We want a camera quadcopter for a toy brand that sells under its own name and has its products built under contract. Think 60,000 a year. The pilots are teenagers and parents who have never flown anything. They'll fly it in the garden and the sports hall, on dry days up to 35 °C, and they will crash it. I want nine minutes in the air with the camera on, and it should hold its height by itself when the sticks are let go.

Ready to fly it has to fit within 650 x 650 mm and 200 mm high, and weigh under 750 g with the camera. The camera already exists: 30 g, with a bracket of two hooks 58 mm apart. Each hook needs a slot of 6.5 x 2.6 mm under the nose, running fore and aft. Its three-pole lead socket needs a 10 x 4.6 mm opening on the centre line, 32 mm behind the hooks. Leave at least 80 mm of air under the belly for it when the craft stands on the floor.

Now the rough life. It should take a flat fall from half a metre. If it drifts level into a wall, the blades mustn't be what hits first. Changing the battery takes bare hands and no tools. A worn motor or a broken rotor gets changed at the kitchen table with a small screwdriver, no soldering, and nobody should be able to fit a rotor in the wrong place. One press of a button on top turns everything off, motors included.

---

## What nine minutes and a half-metre fall ask for

I budget 605 g bare and 635 g with the camera. The pieces, added up, may come nearer 715 g with the camera, so I check lift at that mass: 0.715 x 9.81 = 7.0 N, or 1.75 N a rotor on average.

A two-cell 7.4 V, 2,400 mAh pack holds 17.8 Wh. Using 80% of it in nine minutes allows 17.8 x 0.8 / 0.15 = 95 W.

For the fall I take a peak of 85 N on each side of the landing gear. That is 170 N in all, or 170 / 7.0 = 24 times the craft's weight. For the pieces I take 30 times, to have some in hand. Every heavy piece must be held at that figure.

## Large slow rotors, and the gears they need

Ideal hover power goes with one over the rotor's diameter, so the rotor should be as large as the 650 mm allows.

| Option | Result |
|---|---|
| 150 mm rotors | 240 / 150 = 1.6 times the power; about 6.2 minutes instead of 9.9 |
| 270 mm rotors, same gaps | centres and guards each move out 15 mm a side; about 651 mm wide, over the limit |
| 240 mm, driven directly by a 180-size brushed motor | needs 45 mN m at full speed; the motor gives 7 |
| **240 mm, same motor geared 7 to 1** | 7 x 7 = 49 mN m before losses, at 33,600 / 7 = 4,800 rpm |

At 4,800 rpm, or 80 turns a second, I estimate each rotor's lift at 0.10 x 1.225 x 80² x 0.24⁴ = 2.6 N. The gear is one spur stage of module 0.4, with 11 and 77 teeth at 17.6 mm centres. Its tooth load is 45 / 15.4 = 2.9 N. Brushed motors need only one switching transistor each.

## Four arms that must survive a hard landing

The fuselage lies forward, between the front rotors. The front arms are therefore short, 114 mm from rotor to fuselage wall, and the rear ones long, 222 mm.

| Arm | Mass per metre | Bending stiffness |
|---|---|---|
| ABS tube, 18 x 1.2 mm | 66 g | 5.2 N m² |
| **Aluminium tube, 18 x 0.4 mm** | 60 g | 59 N m² |

Aluminium is 11 times as stiff at about the same mass, and the leads run inside it. In the fall a pod of about 75 g pulls down with 22 N. At the drilled section inside the rear collar that gives 22 x 205 / 83 = 54 MPa, a third of the alloy's yield of about 170. At the holes' edges it may triple to 162, too close to call, so a drilled tube must be bent to that moment in a test.

The tube is pressed between ribs in a moulded pod and a moulded collar. A key at each end clocks it, and four short screws pin each end. The collar's root is screwed down inside the belly, where ribs take its moment to the walls.

## One moulding between motor and rotor shaft

Gears this fine need a true centre distance. A single carrier therefore holds the motor and both ball bearings, which sit 20 mm apart on centres. Glass-filled PBT hardly swells in damp air and creeps little at the motor's heat. The carrier leaves both flats of the motor open to air passing from windows in the pod's dome to slots in the cup below.

A front rotor needs about 34 mN m to hover with the camera, against a rating of 35. At that rating I estimate that the motor warms by 65 K, which is 100 °C on a 35 °C day.

## Rotors that go on only one way

Rotors of like hand stand on the diagonals, so the craft can steer in yaw. Each shaft drives its propeller through a 1.5 x 6 mm cross pin. On clockwise shafts the pin sticks out 1 mm on both sides; on the others it is flush on one side and sticks out 2 mm on the other. The stems are slotted to suit. A wrong propeller stops about 2 mm high, and its retaining screw can't enter the shaft.

## Guards, and landing on two rails

Each polypropylene guard puts its rim 23 mm outside the blade tips. In front the guards reach 6 mm further than the blades.

Two splayed legs under the belly each clamp a nylon rail with soft feet. They hold the belly 100 mm off the floor. The centre of mass lies 50 mm behind the legs, and their splay puts the rail 47 mm outside the strut's top, so 85 N acts there at 69 mm. Over a section modulus of 102 mm³ that gives 58 MPa. ABS would yield; polycarbonate, at about 60 MPa, has only 3% in hand on an estimated load, so the legs aren't shown to hold and must be reworked as below.

## Pack, board and leads

The pack goes in from below behind a sliding door, whose four hooks carry it on ledges. In the fall the pack puts 0.122 x 9.81 x 30 = 36 N on the door, whose bending has yet to be worked out. The plug is mated below the bay and then laid in ahead of the pack.

One 44 x 98.5 mm board sits above the bay on silicone grommets. It carries the controller, inertial sensor, radio, motor switches and a pressure sensor for holding height, under open-cell foam that keeps out the rotors' wash. The button's latching switch controls a main transistor ahead of motors and logic alike.

A 22 AWG motor pair and a 28 AWG lamp pair run through each arm to plugs on the board. The motor has a second plug in the pod.

## Pieces at 60,000 a year

Moulding suits nearly everything. Most walls are 1 to 1.5 mm with about a degree of draft, and edges where the mould's halves meet lean 3.5°.

| Pieces | Material | Process |
|---|---|---|
| Belly, centre frame, canopy, fairings, door, button | ABS | injection moulding |
| Collars, pods, cups, spinners, saddle caps | ABS | injection moulding; slides for sockets and vents |
| Drive carriers | PBT-GF30 | injection moulding |
| Main gears | acetal | injection moulding |
| Propellers, guards | PP, which bends before it breaks | injection moulding |
| Legs; feet | PC; TPE | injection moulding |
| Arm tubes | aluminium 6063-T6 | sawn, drilled, notched, lacquered |
| Skid rails | PA6 tube | sawn, drilled |
| Rotor shafts | stainless 304 ground tube | grooved, cross-drilled |
| Pinions | brass C360 | turned, hobbed |
| Main and lamp boards | FR4 | etched, reflowed |
| Sensor foam | foam | die-cut |

Motors, bearings, clips, pins, screws, connectors, switch and pack are bought.

## Building and mending it

Each arm is built complete: drive into pod, guard and cup, tube, collar. The four arms drop into the belly and are screwed down. Centre frame, fairings, board and canopy follow from above, then the legs from below, and last the propellers, spinners and pack.

To change a rotor, pull off its spinner and undo one screw. To change a motor, take off the cup, pull the plug and undo two screws through holes in the dome. The inner screw is reached through a hole in the gear. The pinion passes down through the carrier with the motor, so a spare motor comes with its pinion and plug already on.

## Check against the brief

| Target | Verdict |
|---|---|
| 650 x 650 x 200 mm | Met as drawn: 591 x 561 x 178.5 mm; the reworked guards and landing gear must keep within the limits too |
| Under 750 g with camera | To be weighed with the changes below: 635 g budgeted without them, about 715 g at the high estimate |
| Nine minutes with camera | Not shown until the hover current is measured: 11.6 A estimated in hover x 0.15 h = 1.74 Ah of 2.4, or 73%, under the 80% I allow, but by less than a tenth. At 750 g it would be 11.6 x (750 / 715)^1.5 = 12.5 A, so the pack must hold at least 12.5 x 0.15 / 0.8 = 2.34 Ah. One of 2,000 mAh, 74 mm long, would fall 0.34 Ah short; this one is 89 mm long, and the bay is made to suit |
| Camera slots, socket, 80 mm of air | Met: slots 6.5 x 2.6 mm, 58 mm apart; opening 10 x 4.6 mm, 32 mm behind them; 100 mm under the belly |
| Half-metre flat fall | Missed on paper with this landing gear: at 750 g, even with 40 mm of give, the legs would see 58 x 200 / 170 = 68 MPa, over the 60 they bear, and the rails would yield too; to be reworked as below, then tested |
| Blades not first at a wall | Met in level flight against a flat wall: the guards reach at least 6 mm further than the blades |
| Holds height | To be tested |
| 35 °C day | To be tested: motor near 100 °C, while the ABS pod round it softens at about 90 °C; the pod's temperature and the motor's own limit must be found |
| Battery by hand; rotor and motor with a screwdriver, no soldering | Met |
| No rotor in the wrong place | Met |
| One press turns all off | Met |

These weak spots stay open until they are mended:

- **Front lift.** The centre of mass lies about 20 mm ahead of the rotors' centre. At 715 g each front rotor carries 2.0 N, so level flight has only 2.6 / 2.0 = 1.3 times in hand, although all four together have 1.5. The front motors also hover close to their rating. Stronger motors must be fitted.
- **The fall.** At 715 g, keeping the peak to 170 N takes about 45 mm of give (2 x 7.0 N x 0.5 m over 170 - 2 x 7.0 = 156 N). Legs and rails alone may not supply that, and at 170 N the legs are already close to yield. The inner screw of a rear collar would see about 240 N; the 5 mm of it in ABS, point included, must be pulled to that in a test. The landing gear must be reworked to give 40 mm without yielding at 750 g, where the peak is 2 x 7.4 N x (0.5 + 0.04) m / 0.04 m = 200 N. This may take most of the 21 mm of height still free, to keep the camera off the floor.
- **Rails.** The full 85 N on a single rear foot would bend the rail for good. Even in a flat fall that foot takes two thirds of it, and 57 x 86 / 82 = 60 MPa is more than damp nylon's 45 or so. The rails need a stronger section.
- **Tilted bumps.** The guards lie 30 to 40 mm below the blades. Nose down by more than about 10°, a blade can reach a wall first. It can reach a face even in level flight, because the guards leave the front of the rotors and part of the craft's sides open. The rims must rise to the blades' height and close those gaps, and the spokes' clearance under a bending blade has to be tested.

The model that follows has none of these changes to guards and landing gear, and mustn't be released without them. Together they may add less than 750 - 715 = 35 g. At 750 g a front rotor would need 34 x 750 / 715 = 36 mN m to hover, above the rating of 35, so motors rated for more than that must be chosen in place of those the model still has, and front lift and motor heat must be checked again at the new weight.

design.py (build123d, millimetres) builds the pieces and their assembly, and ends with product, the parts list, where each made piece names the folder of its shop programs. Its other words: bodies: what moves as one, the first standing still; joins: how the copies of a body hold; joints: a tree, each at 0 in the pose drawn; holds_by: the pair that keeps a setting, or hand, or load; couples: gears, screws, belts and cables; cables: drawn only; order: each copy with the way it comes from, and how far; show: about six seconds of the product at work; yearly: how many are made in a year; spec: the ratings, loads, sizes and flows of such a product; drives: what moves each axis; tools: tool points with their payload; balances: it walks, flies, swims or balances. Part 1 of 3:

FILE: design.py
"""A toy quadcopter with four geared brushed drives, guards and skids."""

import functools
import math
from bisect import bisect
from itertools import accumulate

from build123d import *


# ---- Layout. The nose points to -y. Heights of fuselage and pods count from the plane of the arms.
ARM_Z = 114
FRONT_X, REAR_X, ROTOR_Y = 149, 137, 144
FRONT_SWEEP, REAR_SWEEP = 9, 62
FRONT_REACH, REAR_REACH = 114, 222  # from the rotor shaft to the fuselage wall
# name, x, y, heading of the arm toward the fuselage, reach, hand (1: anticlockwise from above), angle of the blades
ARMS = [
    ("front left", -FRONT_X, -ROTOR_Y, FRONT_SWEEP, FRONT_REACH, -1, 141),
    ("front right", FRONT_X, -ROTOR_Y, 180 - FRONT_SWEEP, FRONT_REACH, 1, 75),
    ("rear right", REAR_X, ROTOR_Y, 180 + REAR_SWEEP, REAR_REACH, -1, -16),
    ("rear left", -REAR_X, ROTOR_Y, -REAR_SWEEP, REAR_REACH, 1, 65),
]
WALL, THIN, DRAFT, GAP = 1.2, 1, 0.75, 0.2
COVE, SHUT_OFF = 0.6, 3.5  # radius of inside corners, and the lean of an edge where the mould's halves shut on each other

# ---- Self-tapping screws: diameter, length. Pilot holes are 0.8 d.
SMALL_SCREW, CROSS_SCREW, SHELL_SCREW, GUARD_SCREW, LEG_SCREW = (1.7, 5), (1.7, 8), (2, 8), (2, 16), (2.3, 8)
PILOT, CLEAR, WELL, BOSS = 1.6, 2.3, 4.4, 4.4  # round a 2 mm screw
SMALL_PILOT, SMALL_CLEAR, LEG_PILOT, LEG_CLEAR = 1.35, 1.8, 1.85, 2.4
HARD_PILOT = 1.7  # wider for a 2 mm screw in polycarbonate and glass-filled PBT, whose bosses would crack

# ---- Arm tubes and their sockets
TUBE_D, TUBE_WALL, SOCKET_R, SOCKET_BORE, SOCKET_DEPTH = 18, 0.4, 10.6, 18.1, 21
GRIP_D, GRIP_RIB_W, GRIP_RIBS = 17.9, 5.4, (30, 90, 150)  # six ribs without draft grip the tube
NOTCH_W, NOTCH_L, KEY_W = 3, 3.5, 2.9  # a key in each socket clocks the tube by a notch in its end
SOCKET_LIP_R, SOCKET_LIP, SOCKET_RIB, SOCKET_RIB_H = 11.3, 1.4, 11.7, 1.8
PAD_W, PAD_TOP, PAD_DIP = 4.6, 12.2, 11
SOCKET_SCREWS = (6, 16.5)  # from the mouth
COLLAR_L = 23
ROOT_L, ROOT_W, ROOT_WALL, ROOT_LOW, ROOT_FLOOR, ROOT_SCREWS = 29, 11, 2, -6, -3, (4, 25)  # the collar's root in the belly
ROOT_RIB, ROOT_RIB_T = 38, 2
WIRE_WINDOW = (7, -2, 7.5)  # width, bottom, top

# ---- Pod: +x runs from the rotor shaft toward the fuselage
POD_R, POD_CROWN, POD_KEEL, POD_FULL = 22.5, 27, -19, (2.6, 3.2)
POD_TOP, POD_SEAM, POD_MOUTH = 24, -11, 63
# x, half width, top, bottom, fullness above and below
POD_NECK = [(8, 21, 26.3, -18.6, (2.6, 3.2)), (14, 18.8, 24.4, -17.8, (2.5, 3.1)), (20, 16.4, 21.4, -16.8, (2.4, 3)), (25, 14.5, 18.2, -16, (2.3, 2.9)),
            (30, 13, 15.2, -15, (2.2, 2.8)), (36, 11.7, 12.4, -13, (2, 2.4)), (44, 10.8, 10.9, -10.8, (2, 2)), (50, SOCKET_R, SOCKET_R, -SOCKET_R, (2, 2))]
POD_RIB = [(19, 16.2), (25, 14.9), (30, 13.7), (36, 12.6), (44, 11.9), (50, SOCKET_RIB)]  # x, half width: the socket's side rib fades into the flank
POD_ROOM = (20.1, 0, 10.4, 26)  # the opening underneath: radius and centre of its two ends
POD_PASSAGE, STEM_HOLE, NECK_D, NECK_TOP = 16.4, 9.6, 12, 28
WINDOWS, WINDOW_W, WINDOW_BACK, WINDOW_FLOOR = (74, 180, -74), 10.2, 16, 11
SLITS, SLIT_W, SLIT_FLOOR, SLIT_RUN = (21, 25.2, 29.4), 1.2, 7.5, ((0, 9.6), (3.6, 14.6))
ACCESS_D = 3.4
COLUMN_X, COLUMN_W, TONGUE_W, TONGUE_T, TONGUE_END = -18.2, 4.8, 11, 3.6, -14  # the guard's seat
CUP_FLOOR, CUP_SCREW_X, CUP_SEAT = -27, 33, -12.4
# z, then radius and centre of the outer and of the inner end
CUP_OUTSIDE = [(POD_SEAM, 21, 0, 11.4, 26), (-12, 20.95, 0, 11.35, 26), (-13.5, 17.6, 0, 11, 25.5), (-14.6, 14.6, 0.8, 10.9, 24.6), (-26, 10, 2.2, 9.6, 19.2), (CUP_FLOOR, 9, 2.2, 8.6, 19.2)]
CUP_INSIDE = [(POD_SEAM + 2, 17, 0, 9.8, 25.6), (-12, 16.4, 0, 9.7, 25.4), (-13.8, 13.5, 0.8, 9.7, 24.7), (CUP_FLOOR + THIN, 8.8, 2.2, 8.4, 19.2)]
CUP_VENTS, CUP_VENT_W, CUP_VENT_Z, CUP_VENT_LEAN = (2, 9.5, 17), 4.6, (-23.6, -17.2), 1.8
CUP_SLOTS, CUP_SLOT_W, CUP_SLOT_L = (2.5, 10.5, 18.5), 4, 8

# ---- Drive
MODULE, PINION_TEETH, GEAR_TEETH, SHIFT, BACKLASH = 0.4, 11, 77, 0.35, (0.02, 0.1)  # the backlash comes off pinion and wheel
RATIO, CENTRES = GEAR_TEETH / PINION_TEETH, MODULE * (PINION_TEETH + GEAR_TEETH) / 2
MOTOR_D, MOTOR_FLATS, MOTOR_L, MOTOR_CAP, MOTOR_BOSS, MOTOR_SCREW_X = 20.4, 15.4, 32, 4, 6.1, 6  # 180 can
MOTOR_FACE, MOTOR_SHAFT_D, MOTOR_SHAFT_L, MOTOR_TAB = 10.5, 2, 7.5, 29.5
CARRIER_TOP, CARRIER_LOW, CARRIER_FOOT, CARRIER_VENT = 12, -5, -9.6, (10.5, 22.9)
CARRIER_REACH = POD_ROOM[0] - 0.8  # the foot ends short of the pod's wall, to leave room for its gate's vestige
CARRIER_SCREW, EAR_LOW, EAR_TOP, HOLDER_TOP = (13.5, 13), 6.6, 9, -2
POD_SOCKET_Y, POD_SOCKET_L, POD_SOCKET_FLANGE = 8, 11, 0.8
BEARING_D, BEARING_W, BEARING_INNER, BEARING_OUTER = 8, 3, 5.4, 5.9  # MR84ZZ
BEARING_SEAT, TOWER_D, TOWER_BORE = 7.96, 10.4, 6.8
SHAFT_D, SHAFT_BORE, SHAFT_LOW, SHAFT_TOP, SHAFT_CHAMFER = 4, 3, -13.2, 59.5, 0.2
END_FLOAT, FLOAT_SETTING = 0.2, 0.6  # the gear is pressed down onto a feeler, which takes up this much error either way
WASHER_D, WASHER_T = 5.5, 0.3
CLIP_D, CLIP_T, GROOVE_W, CLIP_BACK, CLIP_LUG, CLIP_LUG_W, CLIP_GAP, CLIP_HOLE = 3.8, 0.4, 0.5, 0.9, 2.2, 1.7, 0.8, 1  # DIN 471
CLIP_TOP = POD_SEAM - END_FLOAT - WASHER_T
GEAR_LOW, GEAR_FACE, GEAR_WEB, GEAR_RIM_R, GEAR_HOLES, GEAR_HOLE_D, GEAR_HOLE_R = 14.2, 3, 1, 13.5, 6, 5.4, 10.6
GEAR_HUB, GEAR_HUB_TOP, GEAR_PIN_Z, PROP_PIN_Z = 6.6, 21.4, 20, 26.5
PINION_LOW, PINION_FACE, PINION_BORE, PINION_LEAD = 13.4, 4.6, 1.98, 0.2
SPRING_PIN_D, SPRING_PIN_L, SPRING_PIN_WALL, SPRING_PIN_CHAMFER, SPRING_PIN_SLOT = 1.5, 6, 0.3, 0.35, 0.18  # ISO 8752
# The propeller's pin stands centred on clockwise shafts and flush on one side of the others, so that neither hand seats on the wrong shaft.
PIN_SHIFT = {-1: 0, 1: (SPRING_PIN_L - SHAFT_D) / 2}
LAMP_X, LAMP_L, LAMP_W, LAMP_T, LAMP_Z, LAMP_SCREW_X, LAMP_PADS = -0.5, 13, 12, 0.8, -20, -3, (-0.5, 4.3)

# ---- Propeller and spinner
PROP_R, STEM_D, STEM_LOW, HUB_D, HUB_LOW, HUB_TOP = 120, 9, 25, 17, 41, 51
# radius, leading edge, trailing edge, blade angle, thickness, height of the middle
BLADE = [(7.2, 3.8, -3.8, 27, 3.2, 46), (12, 6.6, -6.6, 25, 2.8, 46), (22, 11.2, -11.4, 23, 2.2, 46), (34, 12, -14.6, 20.5, 1.8, 46), (48, 11.3, -13.7, 18, 1.5, 46.2),
         (66, 10.2, -11.9, 15, 1.3, 46.5), (84, 9.1, -10.1, 13, 1.1, 46.9), (102, 8, -8.2, 11.5, 1, 47.2), (114, 7.2, -7, 10.5, 0.95, 47.4), (PROP_R, 6.2, -6.2, 10, 0.9, 47.5)]
BLADE_EDGE, CAMBER, CHORD, TIP_CORNER = 0.85, 0.035, [0, 0.15, 0.35, 0.55, 0.75, 0.9, 1], 3
HUB_CORE, TURRET_D, TURRET_FLAT, TURRET_TOP, CROSS_Z, BORE_LAND = 49, 9.6, 3.3, 55.4, 53.2, 52.5  # the cross screw's seat under the spinner
SPINNER_D, SPINNER_H, FLUTES, FLUTE_D = 15.8, 13.5, 8, 3
SPINNER_POST, SPINNER_CORE, SPINNER_BORE = 6.2, 8.6, 4.2
SPINNER_GRIP, SPINNER_RIBS, SPINNER_RIB_W = 3.9, 6, 0.2  # round-crested crush ribs without draft grip the shaft

# ---- Guard
GUARD_R, GUARD_ARC, GUARD_ROOT_ARC, GUARD_CORNER, GUARD_RISE, GUARD_DROOP = 145, 53, 45, 11, 27, 0.17
SPOKE_W, SPOKE_H, RIM_W, RIM_H, GUARD_ROOT_T = 4.2, 4.2, 3.4, 6.4, 2.4

# ---- Belly and battery bay
FLOOR, DECK, TUB_FRONT, TUB_SHOULDER, FACET = -14, 10, -141.5, -110, 11.5
BOW = (11, 7)  # length and rise of the floor's slope in front
BAY_W, BAY_FRONT, TAIL, BAY_OUTSIDE = 20.7, -56, 56.5, 22.2
LEAD_NOTCH = 25.4  # width at the foot of the notch in the bay's front wall
NOSE, NOSE_W, NOSE_DOME, NOSE_MID, CHIN = -159, 24, 13, 3, -13.9
LEG_Y, LEG_SEAT, LEG_PLATE, LEG_PLATE_W, LEG_SCREW_X, LEG_SCREW_Y = -70, -12.5, (17, 39.5), 23, (20.5, 36.5), 8.5
LEG_SCREWS = [(s * x, LEG_Y + t * LEG_SCREW_Y) for s in (-1, 1) for x in LEG_SCREW_X for t in (-1, 1)]
RIB_TOP, SPAR_X, SPAR_FRONT, BULKHEAD_Y = -1, 14.7, -128, -112
PORT_Y, PORT, BRACKET_SLOT = -101, (10, 4.6, 7), (29, -133)
FRAME_SCREWS = [(0, -126.5), *((s * 23.5, y) for y in (-103, -87) for s in (-1, 1))]
CANOPY_SCREWS, CANOPY_SEAT, TOWER, TAIL_SCREW, TAIL_SEAT = [(11, -98), (-11, -106)], 27.5, 7.8, (0, 32), 13.2
CANOPY_SEATS = [*((at, CANOPY_SEAT) for at in CANOPY_SCREWS), (TAIL_SCREW, TAIL_SEAT)]
TAIL_LUG = (5, 60.5)  # width and end of the lug under the canopy's tail
COAMING, COAMING_T, COAMING_FRONT, COAMING_BACK = 23, 1.3, -42, 24.5  # inside of the wall round the board
WIRE_WAY, FRAME_BACK = (17, -92, 6), -48.5  # half width, front and corner of the frame's opening, and its rear edge
RIM_T, RIM_END, LEAD_BRIDGE, LEAD_SLOT, LEAD_Y = 2.9, -69.5, (-76.5, -73.5), 2.1, -78.5  # the frame grips the supply leads
HOOKS, HOOK_L, HOOK_LOW, HOOK_TOP, HOOK_OUT, DOOR_SLIDE = (-17, 35), 5, -11, -9, 21.9, 5.5  # the door's hooks go up the notches in the bay's rim and run forward in slots
DOOR_PLAY, DOOR_RIB, DOOR_TONGUE, DOOR_TONGUE_L, DOOR_EDGE = 0.35, 1.2, (9, 12.4), 3, (-52, 46)
TAB_W, TAB_ROOT, TAB_OUT, BARB = 10, 38, 3, 0.7  # the door's catch
PACK, PACK_Y, PACK_PLAY = (35, 89, 19), 9, (0.5, 0.5)  # room to swell beside and above the pack
PACK_Z, PACK_RIBS = FLOOR + WALL + DOOR_RIB, (-17, 5, 28, 43)
LEAD_D, LEAD_X, LEAD_Z, OUTLET_Y = 2.4, 19, (-7, -4.4), 47  # the pack's leads leave its rear end and run forward beside it
PLUG_W, PLUG_T, PLUG_L, PLUG_AT, PLUG_TURN = 15.5, 7.5, 15, (3.6, -48.6), 35  # the mated plug stands on edge, aslant in the front of the bay
POLE_X = (PLUG_W - PLUG_T) / 2

# ---- Canopy, shoulders and fairings. Rows: place along, half width or outer edge, top.
CANOPY = [(NOSE, NOSE_W, 23), (-132, 25.2, 29.5), (-114, 28, 35), (-92, 31, 39), (-66, 33, 39.5), (-40, 36.5, 37.5), (-20, 39.5, 35.2), (0, 39.5, 32), (22, 37, 26.2), (60, 31, 20.5)]
CANOPY_FULL, CANOPY_TAIL, CANOPY_RIM = 3.2, 9, DECK + WALL + 0.1
SHOULDER = [(13, -147.5, -107, 24), (29, -147.5, -107, 19), (37, -147.5, -107.5, 17.4), (45, -147.5, -109.5, 16.2), (51, -143.5, -113, 14.2)]  # x, front, back, top
SHOULDER_LOW, SHOULDER_FULL, SHOULDER_INNER = -9.5, 3.3, 24.7
SHOULDER_HEM = [(24, -8.5), (33, -5.5), (43, -9), (49.5, -3), (52, 4)]  # the lower edge in front: x, z
FAIRING = [(-109, 52, 17), (-96, 49, 17), (-83, 47.5, 17.2), (-68, 54, 18), (-52, 61.5, 18.4), (-40, 61, 18.6), (-22, 54, 18.4)]
FAIRING_LOW, FAIRING_INNER, FAIRING_END = 7, 26.6, 201
BUTTON_D, BUTTON_TOP, BUTTON_HOLE = 11, 35, 12
BUTTON_LOW, BUTTON_FLANGE = 27.7, 13.4

# ---- Main board
BOARD_W, BOARD_FRONT, BOARD_BACK, BOARD_T, BOARD_Z = 44, -75.5, 23, 1.2, 15.5
DAMPER_D, DAMPER_T, DAMPER_FREE, POST_D, WASHER_HEAD = 6.2, 1.5, 1.7, 3.3, 5.5  # a grommet's flange as fitted and free
BOARD_TOP = BOARD_Z + BOARD_T
POST_TOP = BOARD_TOP + DAMPER_T
BOARD_CORNER, BOARD_HOLE, PIN_HOLE, LAMP_HOLE, VOLTS = 2, 4.5, 0.9, 1.9, 7.4
BOARD_SCREWS = [(s * 18.5, y) for y in (-47, 17) for s in (-1, 1)]
MOTOR_SOCKETS = [(x, -56) for x in (-10.5, 10.5, 3.5, -3.5)]  # in the order of ARMS
LAMP_SOCKETS = [(x, -64) for x in (-17.3, 17.3, 10, -10)]
CAMERA_SOCKET, BATTERY_PADS, ANTENNA_PAD, SENSOR_AT = (16, -31), (3, -64), (-8, 19.5), (14.5, -2)
FOAM_D, FOAM_HOLE, FOAM_T = 10, 4, 2
# Sockets: length, width, height, height with the plug, hole, pitch, pins
NANO_FIT, PH2, PH3 = (5.94, 3.48, 9.1, 15.9, 1.2, 2.5, 2), (6, 4.5, 6, 8.5, PIN_HOLE, 2, 2), (8, 4.5, 6, 8.5, PIN_HOLE, 2, 3)
SOCKET_WALL, NANO_SHROUD, NANO_PEG, NANO_PEG_Y = 0.7, (5.2, 4.6), 1.3, -1.34
SWITCH_W, SWITCH_H, SWITCH_OUT, SWITCH_STEM, SWITCH_STEM_Y, SWITCH_TRAVEL, SWITCH_PIN, SWITCH_ROW = 8, 8, 12.5, 3, 2, 2.5, 2.54, 5

# ---- Landing gear. The leg's z runs up its strut from the rail, its x outward.
SKID_X, SKID_Z, SKID_FRONT, SKID_BACK, SPLAY = 77, 10, -138, 44, 28
RAIL_D, RAIL_WALL, PEG_D = 11, 1.2, 3
FOOT_L, FOOT_IN, FOOT_OUT, FOOT_END = 20, 6.7, 8, 2.5
STRUT_D, STRUT_LOW_R, STRUT_BORE, STRUT_HEAD, STRUT_TOP, LEG_PLATE_T = 12, 5.6, 9.7, 95.2, 108, 3.2
SADDLE_L, SADDLE_R, SADDLE_GAP, SADDLE_BACK, WING_TOP, SLEEVE_R, SADDLE_SCREW = 36, 7.2, 0.3, -5.4, 20, 6.1, (9.6, 10.4)
SADDLE_SEAT = SADDLE_BACK + SHELL_SCREW[1]  # the screw's tip ends flush with its boss

MIN = (Align.CENTER, Align.CENTER, Align.MIN)
ALONG_Y = Plane((0, 0, 0), x_dir=(0, 1, 0), z_dir=(0, 0, 1))


# ======== Shapes that the pieces share

def tan(degrees):
    return math.tan(math.radians(degrees))


def polar(r, degrees, z=0):
    return Vector(r * math.cos(math.radians(degrees)), r * math.sin(math.radians(degrees)), z)


def block(x0, x1, y0, y1, z0, z1):
    return Solid.make_box(abs(x1 - x0), abs(y1 - y0), abs(z1 - z0), Plane((min(x0, x1), min(y0, y1), min(z0, z1))))


def peg(d, z0, z1, at=(0, 0), draft=DRAFT):
    """A round boss or core pin, d across at z0, that narrows toward z1."""
    plane, high = Plane((*at, z0), x_dir=(1, 0, 0), z_dir=(0, 0, z1 - z0)), abs(z1 - z0)
    return Solid.make_cone(d / 2, d / 2 - high * tan(draft), high, plane) if draft else Solid.make_cylinder(d / 2, high, plane)


def hole(d, z0, z1, at=(0, 0)):
    return peg(d, z0, z1, at, 0)


def pilot(d, z0, z1, at):
    """For a self-tapping screw; its core pin leaves at z0."""
    return peg(d + 0.06, z0, z1, at, 0.55)


def inset(points, by):
    """An anticlockwise polygon with every side moved inward."""
    corners, out = [Vector(*p) for p in points], []
    for a, b, c in zip(corners[-1:] + corners, corners, corners[1:] + corners[:1]):
        n, m = (Vector(-v.Y, v.X).normalized() for v in (b - a, c - b))
        moved = b + (n + m) * (by / (1 + n.dot(m)))
        out.append((moved.X, moved.Y))
    return out


def slab(points, z0, z1, draft=DRAFT):
    """A prism with this anticlockwise outline at z0, that narrows toward z1."""
    ends = ((points, z0), (inset(points, abs(z1 - z0) * tan(draft)), z1))
    return Solid.make_loft([Wire.make_polygon([(*p, z) for p in outline]) for outline, z in ends], ruled=True)


def pad(x0, x1, y0, y1, z0, z1, draft=DRAFT):
    (x0, x1), (y0, y1) = sorted((x0, x1)), sorted((y0, y1))
    return slab([(x0, y0), (x1, y0), (x1, y1), (x0, y1)], z0, z1, draft)


def egg(z, r0, x0, r1, x1):
    """The outline round two circles on the x axis."""
    a = math.degrees(math.acos((r0 - r1) / (x1 - x0)))
    big, small = (lambda t: Vector(x0, 0, z) + polar(r0, t)), (lambda t: Vector(x1, 0, z) + polar(r1, t))
    return Wire([Edge.make_three_point_arc(big(a), big(180), big(-a)), Edge.make_line(big(-a), small(-a)),
                 Edge.make_three_point_arc(small(-a), small(0), small(a)), Edge.make_line(small(a), big(a))])


def eggs(rows):
    return Solid.make_loft([egg(*row) for row in rows], ruled=True)


def oval(x0, x1, w, z0, z1, draft=DRAFT):
    return eggs([(z, r, x0, r, x1) for z, r in ((z0, w / 2), (z1, w / 2 - abs(z1 - z0) * tan(draft)))])


def along_x(d, x0, x1, draft=0):
    return Rot(0, 90, 0) * peg(d, x0, x1, draft=draft)


def both(shape):
    """A feature and its mirror image on the other side of the fuselage."""
    return [shape, shape.mirror(Plane.YZ)]


def inside_edges(part):
    """Where two faces meet in an inside corner."""
    beside = {}
    for face in part.faces():
        for edge in face.edges():
            beside.setdefault(edge, []).append(face.normal_at(edge @ 0.5))
    return ShapeList(edge for edge, normals in beside.items() if normals[0].cross(normals[-1]).dot(edge % 0.5) < -math.sin(math.radians(25)))


def section(x, y0, y1, z0, z1, n, mid, slope, side):
    """The outline across x: y0 to y1 wide at height mid, z0 to z1 high. n: 2 an ellipse, 3 full. Both halves lean in by slope, the draft."""
    y, half, edges = (y0 + y1) / 2, (y1 - y0) / 2, []
    for high, power in zip((z1 - mid, z0 - mid), n if isinstance(n, tuple) else (n, n)):
        lean = min(slope * abs(high), 0.6 * half)
        turns = [k * math.pi / 200 for k in range(201)]
        rise = [abs(math.sin(t)) ** (2 / power) if 0 < k < 200 else 0 for k, t in enumerate(turns)]
        fine = [(y + (half - lean * r) * math.copysign(abs(math.cos(t)) ** (2 / power), math.cos(t)), mid + high * r) for t, r in zip(turns, rise)]
        run = [0, *accumulate(math.dist(a, b) for a, b in zip(fine, fine[1:]))]
        spots = [(bisect(run, s := run[-1] * k / 12) - 1, s) for k in range(1, 12)]
        between = [[a + (b - a) * (s - run[i]) / (run[i + 1] - run[i]) for a, b in zip(fine[i], fine[i + 1])] for i, s in spots]
        ways = [Vector(0, -lean, way * high).normalized() * (run[-1] / 12) for way in (1, -1)]
        edges.append(Edge.make_spline([Vector(x, *p) for p in (fine[0], *between, fine[-1])], ways, parameters=list(range(13)), scale=False))
    return Wire([edges[side < 0], Edge.make_line((x, y0, mid), (x, y1, mid))] if side else edges)


def rounded(s, depth, how):
    """Rows that close the end s over depth: a "dome", or a barrel about "y"."""
    x, y0, y1, z0, z1, n, mid = s
    y, out = (y0 + y1) / 2, []
    for f in (0.12, 0.2, 0.3, 0.4, 0.5, 0.6, 0.7, 0.8, 0.87, 0.93, 0.97, 0.99, 1):
        fy = f if how == "dome" else 1
        out.append((x + depth * (1 - math.sqrt(1 - f * f)), y + (y0 - y) * fy, y + (y1 - y) * fy, mid + (z0 - mid) * f, mid + (z1 - mid) * f, n, mid))
    return out


def even(rows, step):
    """Rows at even steps, on curves that pass through the given ones and never overshoot them."""
    flat = [(*r[:5], *(r[5] if isinstance(r[5], tuple) else (r[5], r[5])), r[6]) for r in rows]
    steps = [math.hypot(b[0] - a[0], max(abs(v - u) for u, v in zip(a[1:5], b[1:5]))) for a, b in zip(flat, flat[1:])]
    rates = [[(v - u) / h for u, v in zip(a, b)] for a, b, h in zip(flat, flat[1:], steps)]
    slopes = [rates[0], *([2 * p * q / (p + q) if p * q > 0 else 0 for p, q in zip(a, b)] for a, b in zip(rates, rates[1:])), rates[-1]]
    out, count = [], max(round(sum(steps) / step), 18)
    for i in range(count):
        s, k = i * sum(steps) / (count - 1), 0
        while k < len(steps) - 1 and s > steps[k]:
            s, k = s - steps[k], k + 1
        t, h = s / steps[k], steps[k]
        r = [(1 + 2 * t) * (1 - t) ** 2 * a + t * (1 - t) ** 2 * h * p + t * t * (3 - 2 * t) * b + t * t * (t - 1) * h * q for a, b, p, q in zip(flat[k], flat[k + 1], slopes[k], slopes[k + 1])]
        out.append((*r[:5], (r[5], r[6]), r[7]))
    return out


def thinned(rows, wall):
    near = [(rows[max(k - 1, 0)], rows[min(k + 1, len(rows) - 1)]) for k in range(len(rows))]
    return [(r[0], *(r[i] + wall * math.hypot(1, (b[i] - a[i]) / (b[0] - a[0])) * (1 if i % 2 else -1) for i in range(1, 5)), *r[5:]) for r, (a, b) in zip(rows, near)]


def body(rows, wall=0.0, start=None, end=None, side=0, at=Plane.XY, step=6):
    """A smooth solid along x through rows (x, y0, y1, z0, z1, n, mid). start, end: (depth, kind) closes that end.
    With wall: the room inside, which runs past open ends and past the rim. side: 1 or -1 keeps what lies above or below mid."""
    rows = thinned(rows, wall)
    for way, how in ((1, start), (-1, end)):
        first, rest = (rows[0], rows[1:]) if way > 0 else (rows[-1], rows[-2::-1])
        first = (first[0] + way * (wall if how else -bool(wall)), *first[1:])
        rows = ((rounded(first, way * (how[0] - wall), how[1]) if how else [first]) + rest)[::way]
    rows = [(*r[:6], r[6] - side * bool(wall)) for r in even(rows, step)]
    near = [(rows[max(k - 1, 0)], rows[min(k + 1, len(rows) - 1)]) for k in range(len(rows))]
    steep = [min(math.hypot(1, max(abs(b[1] - a[1]), abs(b[2] - a[2])) / (b[0] - a[0])), 4) for a, b in near]
    return Solid.make_loft([at * section(*r, tan(1.5) * s, side) for r, s in zip(rows, steep)])


def arm_place(k):
    _, x, y, heading, *_ = ARMS[k]
    return Location((x, y, 0), (0, 0, heading))


def root_place(k):
    return arm_place(k) * Pos(ARMS[k][4], 0, 0)


def spot(place, x, y=0):
    p = (place * Pos(x, y, 0)).position
    return p.X, p.Y


# ======== Skins

@functools.cache
def canopy_skin(wall=0.0):
    rows = [(y, -w, w, -top, top, CANOPY_FULL, NOSE_MID) for y, w, top in CANOPY]
    return body(rows, wall, start=(NOSE_DOME, "dome"), end=(CANOPY_TAIL, "dome"), side=1, at=ALONG_Y)


@functools.cache
def chin_skin(wall=0.0):
    rows = [(y, -w, w, CHIN, -CHIN, 2.6, NOSE_MID) for y, w in ((NOSE, NOSE_W), (TUB_FRONT + BOW[0] + 1, NOSE_W + 0.4))]
    return body(rows, wall, start=(NOSE_DOME, "dome"), side=-1, at=ALONG_Y)


@functools.cache
def shoulder_skin(wall=0.0):
    rows = [(x, front, back, -2 * top, top, SHOULDER_FULL, SHOULDER_LOW) for x, front, back, top in SHOULDER]
    return body(rows, wall, start=(9, "dome"), side=1)


@functools.cache
def fairing_skin(wall=0.0):
    """The right fairing, before it is cut off inside the canopy."""
    rows = [(y, -w, w - 2 * FAIRING_INNER, -top, top, 2.6, FAIRING_LOW) for y, w, top in FAIRING]
    return body(rows, wall, start=(6, "y"), side=1, at=ALONG_Y, step=3)


def behind_fairing(more=0.0, lean=0.0):
    """All that lies beyond the fairing's open end, square to the right rear arm. With lean, it draws back below the fairing's top."""
    return arm_place(2) * Pos(FAIRING_END - more, 0, FAIRING[-1][2]) * Rot(0, lean, 0) * block(-60, 0, -60, 60, -30, 20)


@functools.cache
def pod_skin(wall=0.0):
    r, rows = POD_R - wall, []
    for turn in (6, 15, 25, 37, 50, 63, 76, 90):
        x, w, _ = polar(r, turn)
        top, low = (end * (1 - (x / r) ** n) ** (1 / n) for end, n in zip((POD_CROWN - wall, POD_KEEL), POD_FULL))
        rows.append((-x, -w, w, low, top, POD_FULL, 0))
    neck = [(x, -w, w, low, top, n, 0) for x, w, top, low, n in POD_NECK] + [(POD_MOUTH - SOCKET_LIP / 2, -SOCKET_R, SOCKET_R, -SOCKET_R, SOCKET_R, 2, 0)]
    return body(rows + thinned(neck, wall), side=int(bool(wall)))


@functools.cache
def pod_room(wall=WALL):
    """The pod's inside, drawn downward through its opening."""
    r0, x0, r1, x1 = POD_ROOM
    shaft = eggs([(z, r0 + grow, x0, r1 + grow, x1) for z in (POD_SEAM - 1, POD_TOP - wall) for grow in [WALL - wall - (z - POD_SEAM) * tan(0.6)]])
    return (shaft & block(-30, 50, -30, 30, -20, 0)) + (shaft & pod_skin(wall))


def tub_outline(tail=True):
    """The belly from above, anticlockwise: each arm meets it on a facet square to the arm."""
    front, rear = root_place(1), root_place(2)
    on_facet = lambda y: spot(front, 0, (spot(front, 0)[1] - y) / math.cos(math.radians(FRONT_SWEEP)))
    inner = spot(rear, 0, (BAY_OUTSIDE - spot(rear, 0)[0]) / math.sin(math.radians(REAR_SWEEP)))
    right = [on_facet(TUB_FRONT), on_facet(TUB_SHOULDER), spot(rear, 0, FACET), inner]
    right += [(BAY_OUTSIDE, TAIL - 3), (BAY_OUTSIDE - 3, TAIL)] if tail else []
    return right + [(-x, y) for x, y in reversed(right)]


def under_bow(wall=0.0):
    return Pos(0, TUB_FRONT + BOW[0], FLOOR) * Rot(-math.degrees(math.atan2(BOW[1], BOW[0])), 0, 0) * block(-60, 60, -30, 10, -20, wall)


def tub_room(wall=WALL):
    bay = pad(-BAY_OUTSIDE + WALL - wall, BAY_OUTSIDE - WALL + wall, BAY_FRONT - wall, 0, DECK + 1, FLOOR - 1, -DRAFT)
    return slab(inset(tub_outline(False), wall), DECK, FLOOR + wall).cut(bay, under_bow(wall))


def chin_room(wall=WALL):
    """It opens into the tub."""
    return chin_skin(wall).fuse(pad(wall - NOSE_W - 0.5, NOSE_W + 0.5 - wall, TUB_FRONT - 1, TUB_FRONT + 3, DECK + 1, NOSE_MID)) & block(-40, 40, NOSE - 1, TUB_FRONT + BOW[0] - 1, -20, DECK + 1)


def bay_outline():
    right = [(BAY_W, BAY_FRONT), (BAY_W, TAIL - 3.8), (BAY_W - 2, TAIL - 1.8)]
    return right + [(-x, y) for x, y in reversed(right)]


# ======== Fuselage

def root_slots():
    """Notches in the belly's wall and ribs for the roots of the collars."""
    return [root_place(k) * pad(-1, ROOT_L + 0.5, -ROOT_W / 2 - 0.35, ROOT_W / 2 + 0.35, DECK + 1, ROOT_LOW) for k in range(4)]


def root_windows():
    """Where the roots pass the wall, the notches open upward."""
    return [root_place(k) * pad(0, 2, -ROOT_W / 2 - 0.15, ROOT_W / 2 + 0.15, ROOT_LOW, DECK + 1, -SHUT_OFF) for k in range(4)]


def lead_notch():
    return pad(-LEAD_NOTCH / 2, LEAD_NOTCH / 2, BAY_FRONT - 3, BAY_FRONT + 0.1, FLOOR + WALL, DECK + 1, -SHUT_OFF)


def hook_slots():
    """Two L-shaped slots in each wall of the bay: a hook goes up the notch and forward over the ledge."""
    cut = lambda y0, y1, z0: block(BAY_W - 0.2, BAY_OUTSIDE + 30, y0, y1, z0, HOOK_TOP + GAP)
    half = HOOK_L / 2 + GAP
    return [both(cut(y - half, y + DOOR_SLIDE, HOOK_LOW).fuse(cut(y + DOOR_SLIDE - half, y + DOOR_SLIDE + half, FLOOR - 1))) for y in HOOKS]


def coaming():
    """A wall on the bay's deck shuts the board in and carries the canopy, whose overhang is hollow from below"""
    out, back = COAMING + COAMING_T, COAMING_BACK + COAMING_T
    wall = pad(-out, out, COAMING_FRONT, back, DECK - WALL, 40, 0.5) - pad(-COAMING, COAMING, COAMING_FRONT - 2, COAMING_BACK, DECK, 41, -0.5)
    return (wall - block(-BAY_W - 0.5, BAY_W + 0.5, -60, 60, 0, DECK - 0.5)) & canopy_skin(THIN + 0.1)


def leg_recesses():
    return both(pad(LEG_PLATE[0] - GAP, 50, LEG_Y - LEG_PLATE_W / 2 - GAP, LEG_Y + LEG_PLATE_W / 2 + GAP, FLOOR - 1, LEG_SEAT))


def canopy_wells():
    return [peg(WELL + 0.8, FLOOR - 1, CANOPY_SEAT - WALL, at, 0.55) for at in CANOPY_SCREWS]


def belly_ribs():
    """Two spars, a bulkhead and a cross under each root take the arms' moments to the walls; the bosses of collars and legs stand in them"""
    foot, front, rear = FLOOR + WALL - 0.5, root_place(1), root_place(2)
    rib = lambda *box: pad(*box, foot, RIB_TOP, 0.6)
    boss = lambda x0, x1: oval(x0, x1, BOSS + 0.8, foot, RIB_TOP)
    beyond = lambda x: block(x, 50, NOSE, 0, FLOOR, DECK)
    thin, thick, (outer, inner), row, seat = WALL / 2, ROOT_RIB_T / 2, ROOT_SCREWS, LEG_Y - LEG_SCREW_Y, LEG_SEAT + WALL
    start = Vector(*spot(rear, inner))
    to_leg = Vector(LEG_SCREW_X[0], row) - start
    right = [block(SPAR_X, 50, LEG_Y - LEG_PLATE_W / 2 - WALL, BAY_FRONT - thin, foot, seat), rear * block(10, inner, 5, 40, foot, seat),  # the floor rises over the leg's seat
             rib(SPAR_X - thin, SPAR_X + thin, SPAR_FRONT, BAY_FRONT), rib(SPAR_X, LEG_SCREW_X[0], row - thick, row + thick), rib(LEG_SCREW_X[1], 50, row - thick, row + thick),
             (front * rib(0, ROOT_RIB, -thick, thick)) & beyond(0), front * boss(-1, outer), (front * boss(inner - 5, inner)) - beyond(SPAR_X),
             rear * rib(0, inner, -thick, thick), rear * boss(-1, outer), Plane(start, x_dir=to_leg).location * boss(0, to_leg.length),
             (rear * rib(inner - thick, inner + thick, -12, 30)) & beyond(SPAR_X), rear * rib(inner - 3.4, inner, 13.6, 18),
             peg(BOSS + 0.6, foot, RIB_TOP, (LEG_SCREW_X[1], row)), *(peg(BOSS + 0.6, foot, ROOT_LOW - 0.6, (x, LEG_Y + LEG_SCREW_Y)) for x in LEG_SCREW_X)]
    ribs = [rib(-50, 50, BULKHEAD_Y - thin, BULKHEAD_Y + thin), *(r for one_side in right for r in both(one_side))]
    return [r & tub_room(WALL / 2) for r in ribs]


def make_belly():
    floor, ceiling = FLOOR + WALL, DECK - WALL
    roots = [spot(root_place(k), s) for k in range(4) for s in ROOT_SCREWS]
    legs = [(at, RIB_TOP if at[1] < LEG_Y else ROOT_LOW - 0.6) for at in LEG_SCREWS]
    with BuildPart() as belly:
        add(slab(tub_outline(), DECK, FLOOR) - under_bow())
        add([tub_room(), slab(bay_outline(), FLOOR, ceiling, 0.6)], mode=Mode.SUBTRACT)
        add([*belly_ribs(), coaming()])
        # bosses for frame, canopy and board
        add([peg(BOSS + 0.4, floor - 0.5, DECK, at, 0.6) for at in FRAME_SCREWS])
        add([peg(TOWER - GAP, floor - 0.5, CANOPY_SEAT, at, 0.55) for at in CANOPY_SCREWS])
        add([peg(DAMPER_D - 0.4, DECK - 0.5, BOARD_Z - DAMPER_T, at) for at in BOARD_SCREWS])
        add(peg(WELL + 2.6, DECK - 0.5, TAIL_SEAT, TAIL_SCREW))
        # ribs that hold the pack; those on the right stop short of its leads
        side, front, low = PACK[0] / 2 + PACK_PLAY[0], PACK_Y - PACK[1] / 2 - 0.3, HOOK_TOP + 0.4
        for y in PACK_RIBS:
            add([pad(s * side, s * (BAY_W + 0.8), y - 0.8, y + 0.8, ceiling + 0.5, end, 0.6) for s, end in ((-1, low), (1, LEAD_Z[1] + LEAD_D))])
        add(both(pad(13, 14.2, PACK_Y - 34, PACK_Y + 36, ceiling + 0.5, PACK_Z + PACK[2] + PACK_PLAY[1])))
        add([pad(-BAY_W - 0.8, x, front - 1.6, front, ceiling + 0.5, end, 0.6) for x, end in ((-14, low), (3, 0))])
        add(both(pad(9.4, 10.6, 2 * PACK_Y - front, TAIL - WALL, ceiling + 0.5, low, 0.6)))
        # inside corners are rounded, but for the ribs' tops and the ends of the coaming's overhang
        fillet([edge for edge in inside_edges(belly.part) if all(abs((edge @ 0.5).Z - z) > 0.01 for z in (RIB_TOP, DECK - WALL / 2))], COVE)
        add(chin_skin() - tub_room(WALL / 2))
        add(chin_room(), mode=Mode.SUBTRACT)
        add([peg(POST_D, DECK, POST_TOP, at, 0.5) for at in BOARD_SCREWS])  # the screws seat on these posts, and so set the grommets' squeeze
        add(pad(-TAIL_LUG[0] / 2, TAIL_LUG[0] / 2, TAIL - 1.5, TAIL_LUG[1], ceiling, CANOPY_RIM - 0.1))
        add(pad(-PORT[0] / 2 - THIN, PORT[0] / 2 + THIN, PORT_Y - PORT[1] / 2 - THIN, PORT_Y + PORT[1] / 2 + THIN, floor - 0.5, FLOOR + 3))
        add(root_windows(), mode=Mode.SUBTRACT)
        add([*root_slots(), lead_notch(), *leg_recesses(), *canopy_wells(), peg(WELL + 0.2, ceiling, TAIL_SEAT - WALL, TAIL_SCREW)], mode=Mode.SUBTRACT)
        add([*(slot for pair in hook_slots() for slot in pair), block(-BAY_W, BAY_W, TAIL - 4.5, TAIL + 1, FLOOR - 1, floor + GAP)], mode=Mode.SUBTRACT)  # the door slides in under the rear wall
        add([pilot(LEG_PILOT, ROOT_LOW, floor, at) for at in roots], mode=Mode.SUBTRACT)
        add([pilot(LEG_PILOT + 0.06, top, FLOOR, at) for at, top in legs], mode=Mode.SUBTRACT)
        add([pilot(PILOT, DECK, DECK - 8, at) for at in FRAME_SCREWS], mode=Mode.SUBTRACT)
        add([pilot(SMALL_PILOT, POST_TOP, ceiling - 1, at) for at in BOARD_SCREWS], mode=Mode.SUBTRACT)
        add([hole(CLEAR, ceiling - 1, CANOPY_SEAT, at) for at in (*CANOPY_SCREWS, TAIL_SCREW)], mode=Mode.SUBTRACT)
        with BuildSketch(Plane.XY.offset(FLOOR)):
            with Locations((0, PORT_Y)):
                Rectangle(*PORT[:2])  # camera socket
            with Locations(BRACKET_SLOT, (-BRACKET_SLOT[0], BRACKET_SLOT[1])):
                SlotOverall(6.5, 2.6, rotation=90)  # the camera's bracket hooks in here
        extrude(amount=PORT[2], mode=Mode.SUBTRACT)
        with BuildSketch(Plane.XY.offset(ceiling - 0.2)):
            with Locations((0, -46)):
                RectangleRounded(24, 14, 2)  # the bay's ceiling is pierced
            with Locations((0, -6)):
                with GridLocations(13, 19.5, 2, 3):
                    RectangleRounded(10.5, 16.5, 2)
        extrude(amount=WALL + 1, mode=Mode.SUBTRACT)
    return belly.part


def beside_nose(more=0.0, top=DECK):
    """The right shoulder's inner edge passes the nose where that is widest, and leans"""
    return pad(0, SHOULDER_INNER + more - (top - NOSE_MID) * tan(SHUT_OFF), -180, -100, top, -20, -SHUT_OFF)


def shoulder_trim(more=0.0):
    """What is cut from the right shoulder: it stands clear of the belly and ends beside the nose."""
    hem = [Vector(x, -180, z + more) for x, z in SHOULDER_HEM]
    below = [hem[4], Vector(52, -180, -30), Vector(24, -180, -30), hem[0]]
    edge = Wire([Edge.make_three_point_arc(*hem[:3]), Edge.make_three_point_arc(*hem[2:]), *(Edge.make_line(a, b) for a, b in zip(below, below[1:]))])
    return [Solid.extrude(Face(edge), (0, 50, 0)), slab(inset(tub_outline(False), -0.3), DECK, -20, 0), beside_nose(), pad(0, 60, -140.5, -100, -20, DECK - 2, 1.5)]


def shoulder_cove(foot):
    """Rounds the corner along this edge, where the right shoulder rises from the frame's plate"""
    skin, up, sections = shoulder_skin().faces().sort_by(SortBy.AREA)[-1], Vector(0, 0, 1), []
    for at in foot.positions([0.015 + 0.97 * k / 40 for k in range(41)]):
        out = skin.normal_at(at)
        half, middle = math.radians(out.get_angle(up)) / 2, (up + out).normalized()
        toes = [at + (b - a * a.dot(b)).normalized() * 1.4 * COVE * math.tan(half) - a * 0.04 for a, b in ((up, out), (out, up))]
        arc, back = Edge.make_three_point_arc(toes[0], at + middle * COVE * (1 / math.cos(half) - 1), toes[1]), at - middle * 0.4
        sections.append(Wire([arc, Edge.make_line(toes[1], back), Edge.make_line(back, toes[0])]))
    return Solid.make_loft(sections)


def make_centre_frame():
    with BuildPart() as frame:
        add(slab(tub_outline(False), DECK, DECK + WALL, 0))
        with BuildSketch(Plane.XY.offset(DECK)):  # a rim stiffens the wires' opening ahead of the board
            with Locations((0, WIRE_WAY[1] - WALL)):
                RectangleRounded(2 * (WIRE_WAY[0] + WALL), 60, WIRE_WAY[2] + WALL, align=(Align.CENTER, Align.MIN))
            with Locations((0, RIM_END)):
                Rectangle(60, 60, align=(Align.CENTER, Align.MIN), mode=Mode.SUBTRACT)
        extrude(amount=RIM_T)
        with BuildSketch(Plane.XY.offset(DECK)):
            with Locations((0, WIRE_WAY[1])):
                RectangleRounded(2 * WIRE_WAY[0], 60, WIRE_WAY[2], align=(Align.CENTER, Align.MIN))
        extrude(amount=3, mode=Mode.SUBTRACT)
        add([block(-BAY_OUTSIDE - 0.5, BAY_OUTSIDE + 0.5, BAY_FRONT + 4, 0, DECK - 1, DECK + 3), block(-60, 60, FRAME_BACK, 0, DECK - 1, DECK + 3)], mode=Mode.SUBTRACT)
        add(block(-WIRE_WAY[0] - 0.5, WIRE_WAY[0] + 0.5, *LEAD_BRIDGE, DECK, DECK + RIM_T))
        with BuildSketch(Plane.XY.offset(DECK)):  # two forks on a bridge pinch the supply leads
            with Locations((0, LEAD_BRIDGE[0] + WALL)):
                Rectangle(2 * POLE_X + LEAD_SLOT + 3.6, 6, align=(Align.CENTER, Align.MAX))
                Rectangle(2 * POLE_X - LEAD_SLOT - 3.6, 6, align=(Align.CENTER, Align.MAX), mode=Mode.SUBTRACT)
            with Locations(*[(s * POLE_X, LEAD_Y - 2) for s in (-1, 1)]):
                SlotCenterToCenter(4, LEAD_SLOT, rotation=90, mode=Mode.SUBTRACT)
        extrude(amount=RIM_T)
        fillet(inside_edges(frame.part).filter_by_position(Axis.Z, DECK + WALL - 0.1, DECK + WALL + 0.1).filter_by(lambda edge: edge.length > 5), COVE)
        add(both(shoulder_skin().cut(*shoulder_trim())))
        add(both(shoulder_cove(inside_edges(frame.part).filter_by_position(Axis.X, 0, 50).sort_by(SortBy.LENGTH)[-1])))
        add(both(shoulder_skin(WALL)), mode=Mode.SUBTRACT)
        web = pad(SHOULDER_INNER + 0.8, SHOULDER_INNER + 2.5, -150, TUB_FRONT - 0.1, 25, SHOULDER_HEM[0][1] + 4, 0.6)  # stiffens the skirt
        add(both(web & shoulder_skin(WALL / 2)))
        add([hole(d, DECK - 1, DECK + 3, at) for d, places in ((CLEAR, FRAME_SCREWS), (TOWER - GAP, CANOPY_SCREWS)) for at in places], mode=Mode.SUBTRACT)
    return frame.part


def under_canopy(more=0.0):
    """The canopy's rim steps up behind the nose, onto the centre frame."""
    return pad(-60, 60, TUB_FRONT - 0.3 - more, 70, CANOPY_RIM + more, -10, -SHUT_OFF)


def canopy_notches(gap=GAP):
    shoulder = shoulder_skin(-gap) & pad(0, 45, -160, -100, 0, 40, SHUT_OFF)
    fairing = (fairing_skin(-gap) & block(FAIRING_INNER - 2, 70, -120, 0, DECK, 40)) - behind_fairing(gap, SHUT_OFF)
    return both(shoulder) + both(fairing)


def make_canopy():
    with BuildPart() as canopy:
        add(canopy_skin())
        add([canopy_skin(THIN), under_canopy()], mode=Mode.SUBTRACT)
        add(canopy_notches(), mode=Mode.SUBTRACT)
        for at, seat in CANOPY_SEATS:  # short screw bosses, cored to the skin so that it doesn't sink
            add((peg(BOSS - 0.9, seat, 45, at, -0.6) - pilot(PILOT, seat, 46, at)) & canopy_skin(THIN / 2))
        add(hole(BUTTON_HOLE, 25, 45), mode=Mode.SUBTRACT)
    return canopy.part


def fairing_trim(more=0.0, lean=0.0):
    """The fairing stands clear of the belly and of the rear collar."""
    deck = DECK + WALL + more
    return slab(inset(tub_outline(False), -0.5 - more), deck, 0, -lean).fuse(
        root_place(2) * pad(-COLLAR_L, 2, -13 - more, SOCKET_LIP_R - 1 + more, deck, 0, -lean), pad(0, FAIRING_INNER + 2 * WALL, -130, 0, deck, 0, -lean))


@functools.cache
def make_right_fairing():
    deck = DECK + WALL
    with BuildPart() as fairing:
        add(fairing_skin() & pad(FAIRING_INNER, 80, -130, 0, 0, 25, 1))
        add(fairing_skin(WALL) & pad(FAIRING_INNER + WALL, 80, -130, 0, 0, 25, 1), mode=Mode.SUBTRACT)
        add([behind_fairing(), fairing_trim()], mode=Mode.SUBTRACT)
        with BuildSketch(Plane.XY.offset(deck)):  # tabs under the frame's screws
            with Locations(*[(x, y) for x, y in FRAME_SCREWS if x > 0]):
                RectangleRounded(7.6, 6, 1)
                Rectangle(3.8, 6, align=(Align.MIN, Align.CENTER))
                Circle(CLEAR / 2, mode=Mode.SUBTRACT)
        extrude(amount=WALL)
        fillet([edge for edge in inside_edges(fairing.part) if edge.length > 5 and (edge @ 0.5).Z > deck], COVE)
    return fairing.part


def make_left_fairing():
    with BuildPart() as fairing:
        add(make_right_fairing().mirror(Plane.YZ))
    return fairing.part


def make_battery_door():
    """It slides forward until two tongues lie on the belly's floor and four hooks on its ledges; these carry the pack.
    A tab, which the pack doesn't touch, then clicks in ahead of the rear wall, and a fingernail pulls it down again"""
    edge, floor, front, catch = BAY_W - DOOR_PLAY, FLOOR + WALL, BAY_FRONT + DOOR_PLAY, bay_outline()[2][1] - GAP
    with BuildPart() as door:
        with BuildSketch(Plane.XY.offset(FLOOR)):
            right = [(edge, front), (edge, TAIL - 2), (edge - 1.7, TAIL - 0.3)]
            Polygon(*right, *((-x, y) for x, y in reversed(right)), align=None)
            with Locations((0, TAB_ROOT)):
                Rectangle(TAB_W + 2 * WALL, TAIL, align=(Align.CENTER, Align.MIN), mode=Mode.SUBTRACT)
            with Locations((0, TAB_ROOT - 3)):
                RectangleRounded(TAB_W, TAIL + TAB_OUT - TAB_ROOT + 3, 2, align=(Align.CENTER, Align.MIN))
            with Locations((0, PACK_Y)):
                with GridLocations(0, 5.5, 1, 5):
                    SlotOverall(22, 2.5, mode=Mode.SUBTRACT)  # vents
        extrude(amount=WALL)
        with BuildSketch(Plane.YZ):
            Polygon((catch - 3, floor), (catch, floor), (catch, floor + GAP + BARB), (catch - 0.6, floor + GAP + BARB), align=None)
        extrude(amount=TAB_W / 2 - 1, both=True)
        add(both(pad(edge - WALL, edge, *DOOR_EDGE, floor, HOOK_TOP)))
        for y in HOOKS:  # the pack lies on two ribs from hook to hook
            add(both(block(edge - 0.5, HOOK_OUT, y - HOOK_L / 2, y + HOOK_L / 2, HOOK_LOW, HOOK_TOP)))
            add([pad(0.5 - edge, edge - 0.5, y + s * 1.8 - 0.6, y + s * 1.8 + 0.6, floor, PACK_Z) for s in (-1, 1)])
        add([Pos(*PLUG_AT) * Rot(0, 0, PLUG_TURN) * pad(x - 0.6, x + 0.6, -3, 3, floor, LEAD_Z[0] - PLUG_T / 2) for x in (-5, 8)])  # rests for the plug
        add(both(block(*DOOR_TONGUE, front, BAY_FRONT + 3, floor, floor + 1.6)))
        add(both(block(*DOOR_TONGUE, BAY_FRONT - DOOR_TONGUE_L, BAY_FRONT + 1, floor + 0.1, floor + 1.6)))
    return door.part


def make_power_button():
    stem_top = BOARD_TOP + SWITCH_OUT
    with BuildPart() as button:
        add(peg(BUTTON_D, BUTTON_LOW, BUTTON_TOP))
        fillet(button.edges().sort_by(Axis.Z)[-1], 1.5)
        add(hole(BUTTON_FLANGE, BUTTON_LOW, BUTTON_LOW + THIN))  # the canopy keeps it in by this flange
        add(peg(BUTTON_D - 2, BUTTON_LOW, BUTTON_TOP - THIN), mode=Mode.SUBTRACT)
        add(peg(5.6, BUTTON_TOP - 1, stem_top - 1.8))  # socket for the switch's stem
        add(block(-SWITCH_STEM / 2 + 0.02, SWITCH_STEM / 2 - 0.02, -SWITCH_STEM_Y / 2 + 0.02, SWITCH_STEM_Y / 2 - 0.02, 0, stem_top), mode=Mode.SUBTRACT)
        add(peg(1.8, stem_top - 1, BUTTON_TOP - THIN), mode=Mode.SUBTRACT)
    return button.part

# ======== Arms and pods

def socket_trim(mouth, way, rib_length):
    """Lip, side ribs and screw pads of a tube socket; way points along x into it."""
    first, last = sorted(mouth + way * s for s in SOCKET_SCREWS)
    return [along_x(2 * SOCKET_LIP_R, mouth, mouth + way * SOCKET_LIP),
            block(mouth + way * 0.7, mouth + way * rib_length, -SOCKET_RIB, SOCKET_RIB, -SOCKET_RIB_H / 2, SOCKET_RIB_H / 2),
            *(oval(first, last, PAD_W + 0.2, s * (SOCKET_R - 1.5), s * PAD_TOP, 2) for s in (-1, 1))]


def socket_holes(mouth, way):
    first, last = sorted(mouth + way * s for s in SOCKET_SCREWS)
    return [*(hole(SMALL_PILOT, -PAD_TOP, PAD_TOP, (x, 0)) for x in (first, last)),
            *(block(first + 2.4, last - 2.4, -1.2, 1.2, s * PAD_DIP, s * (PAD_TOP + 1)) for s in (-1, 1))]


def socket_bore(mouth, way):
    """The tube's seat, with its ribs, lead-in and key."""
    bottom = mouth + way * SOCKET_DEPTH
    ribs = [Rot(a, 0, 0) * block(mouth - way, bottom + way, -SOCKET_R, SOCKET_R, -GRIP_RIB_W / 2, GRIP_RIB_W / 2) for a in GRIP_RIBS]
    key = Rot(-90, 0, 0) * oval(*sorted((bottom + way, bottom - way * (NOTCH_L - NOTCH_W / 2 - 0.3))), KEY_W, POD_PASSAGE / 2 + 0.1, SOCKET_R, 0)
    seat = along_x(SOCKET_BORE, bottom, mouth, -0.55).cut(*ribs)
    return seat.fuse(along_x(GRIP_D, bottom, mouth), along_x(SOCKET_BORE + 1.1, mouth, mouth + way * 1.2, 30)).cut(key)


def collar_bore():
    w, low, top = WIRE_WINDOW
    return socket_bore(-COLLAR_L, 1).fuse(block(-3, 0, -w / 2, w / 2, low, top))


def make_arm_collar():
    with BuildPart() as collar:
        add(along_x(2 * SOCKET_R, -COLLAR_L + 0.7, 0))
        add(socket_trim(-COLLAR_L, 1, COLLAR_L))
        add([pad(0, 5, -15, 15, 0, z, -DRAFT) for z in (-15, 15)], mode=Mode.SUBTRACT)
        # the root: a channel that is screwed down inside the belly
        add([pad(-0.5, ROOT_L, -ROOT_W / 2, ROOT_W / 2, 0, z) for z in (ROOT_LOW, DECK - 0.3)])
        add(pad(0, ROOT_L + 1, -ROOT_W / 2 + ROOT_WALL - 0.1, ROOT_W / 2 - ROOT_WALL + 0.1, DECK, ROOT_FLOOR, 0.6) & block(0, 30, -9, 9, -9, 12), mode=Mode.SUBTRACT)
        with BuildSketch(Plane.XZ):
            Polygon((5, DECK), (ROOT_L - 6, 0), (ROOT_L + 1, 0), (ROOT_L + 1, DECK), align=None)
        extrude(amount=ROOT_W, both=True, mode=Mode.SUBTRACT)
        add([collar_bore(), block(-1, 1, -WIRE_WINDOW[0] / 2, WIRE_WINDOW[0] / 2, *WIRE_WINDOW[1:]), *socket_holes(-COLLAR_L, 1)], mode=Mode.SUBTRACT)
        add([hole(LEG_CLEAR + 0.1, ROOT_LOW, 0, (s, 0)) for s in ROOT_SCREWS], mode=Mode.SUBTRACT)
    return collar.part


def tube_length(reach):
    return reach - COLLAR_L - POD_MOUTH + 2 * SOCKET_DEPTH


def tube_holes(reach):
    return sorted(x for s in SOCKET_SCREWS for x in (SOCKET_DEPTH - s, tube_length(reach) - SOCKET_DEPTH + s))


def arm_tube(reach):
    with BuildPart() as tube:
        with BuildSketch(Plane.YZ):
            Circle(TUBE_D / 2)
            Circle(TUBE_D / 2 - TUBE_WALL, mode=Mode.SUBTRACT)
        extrude(amount=tube_length(reach))
        with Locations(*[(x, 0, 0) for x in tube_holes(reach)]):
            Hole(SMALL_CLEAR / 2)  # the screws hold in the socket's pads, and pin the tube through these holes
        with BuildSketch(Plane.XZ):
            with Locations((0, 0), (tube_length(reach), 0)):
                SlotOverall(2 * NOTCH_L, NOTCH_W)
        extrude(amount=-TUBE_D, mode=Mode.SUBTRACT)
    return tube.part


def make_front_tube():
    return arm_tube(FRONT_REACH)


def make_rear_tube():
    return arm_tube(REAR_REACH)


def pod_windows():
    """Three windows over the gear."""
    return [Rot(0, 0, a) * pad(WINDOW_BACK, 30, -WINDOW_W / 2, WINDOW_W / 2, WINDOW_FLOOR, POD_CROWN, -SHUT_OFF) for a in WINDOWS]


def pod_slits():
    """Three on each flank."""
    (x0, y0), (x1, y1) = SLIT_RUN
    slits = []
    for k, x in enumerate(SLITS):
        corners = [(x + x0, y0 - 1.9 * k), (x + x0 + SLIT_W * 1.2, y0 - 1.9 * k), (x + x1 + SLIT_W * 1.2, y1 - 0.6 * k), (x + x1, y1 - 0.6 * k)]
        slit = slab(corners, SLIT_FLOOR, POD_TOP, -0.6)
        slits += [slit, slit.mirror(Plane.XZ)]
    return slits


def pod_bore():
    return socket_bore(POD_MOUTH, -1).fuse(along_x(POD_PASSAGE, POD_MOUTH - SOCKET_DEPTH + 1, POD_ROOM[3] + 3, 0.6))


def guard_slot():
    return block(-60, TONGUE_END + 0.2, -TONGUE_W / 2 - 0.1, TONGUE_W / 2 + 0.1, -TONGUE_T / 2 - 0.1, TONGUE_T / 2 + 0.1)


def make_pod_housing():
    x, y = CARRIER_SCREW
    with BuildPart() as pod:
        add(pod_skin() & block(-30, 70, -30, 30, POD_SEAM, POD_TOP))
        add([*socket_trim(POD_MOUTH, -1, 30), peg(NECK_D, POD_TOP - 1, NECK_TOP, draft=3)])
        with BuildSketch(Plane.XY.offset(-SOCKET_RIB_H / 2)):
            with BuildLine():
                for s in (-1, 1):
                    Spline(*((u, s * w) for u, w in POD_RIB))
                for u, w in (POD_RIB[0], POD_RIB[-1]):
                    Line((u, -w), (u, w))
            make_face()
        extrude(amount=SOCKET_RIB_H)
        add(pod_room(), mode=Mode.SUBTRACT)
        # short bosses for the carrier, cored to the skin, and a column for the guard's screw
        for s in (-1, 1):
            web = Pos(x, s * y) * Rot(0, 0, s * 69) * pad(0, 3.6, -0.5, 0.5, EAR_TOP, POD_TOP, -0.6)
            add((peg(BOSS - 0.8, EAR_TOP, POD_TOP, (x, s * y), -0.6).fuse(web) - pilot(PILOT, EAR_TOP, POD_CROWN, (x, s * y))) & pod_room(WALL / 2))
        add(pad(-POD_ROOM[0] - 0.5, -WINDOW_BACK, -COLUMN_W / 2, COLUMN_W / 2, WINDOW_FLOOR, CARRIER_FOOT, 0.6))
        add([*pod_windows(), *pod_slits(), pod_bore(), guard_slot(), *socket_holes(POD_MOUTH, -1)], mode=Mode.SUBTRACT)
        add(pilot(PILOT + 0.06, CARRIER_FOOT, CUP_SEAT + GUARD_SCREW[1] + 0.9, (COLUMN_X, 0)), mode=Mode.SUBTRACT)
        add(peg(STEM_HOLE, POD_TOP - 3, NECK_TOP + 1, draft=-0.6), mode=Mode.SUBTRACT)
        add([hole(ACCESS_D, CARRIER_TOP, POD_CROWN, (CENTRES + s * MOTOR_SCREW_X, 0)) for s in (-1, 1)], mode=Mode.SUBTRACT)  # a driver reaches the motor's screws, the inner one through a hole in the gear
    return pod.part


def cup_wells():
    return [peg(WELL + 0.3, CUP_FLOOR, CUP_SEAT, (x, 0), 0.6) for x in (COLUMN_X, CUP_SCREW_X)]


def cup_vents():
    """Three leaning windows in the flank on -y."""
    (low, top), w = CUP_VENT_Z, CUP_VENT_W / 2
    return [Rot(90, 0, 0) * slab([(x - w, low), (x + w, low), (x + w + CUP_VENT_LEAN, top), (x - w + CUP_VENT_LEAN, top)], 7, 50, -1) for x in CUP_VENTS]
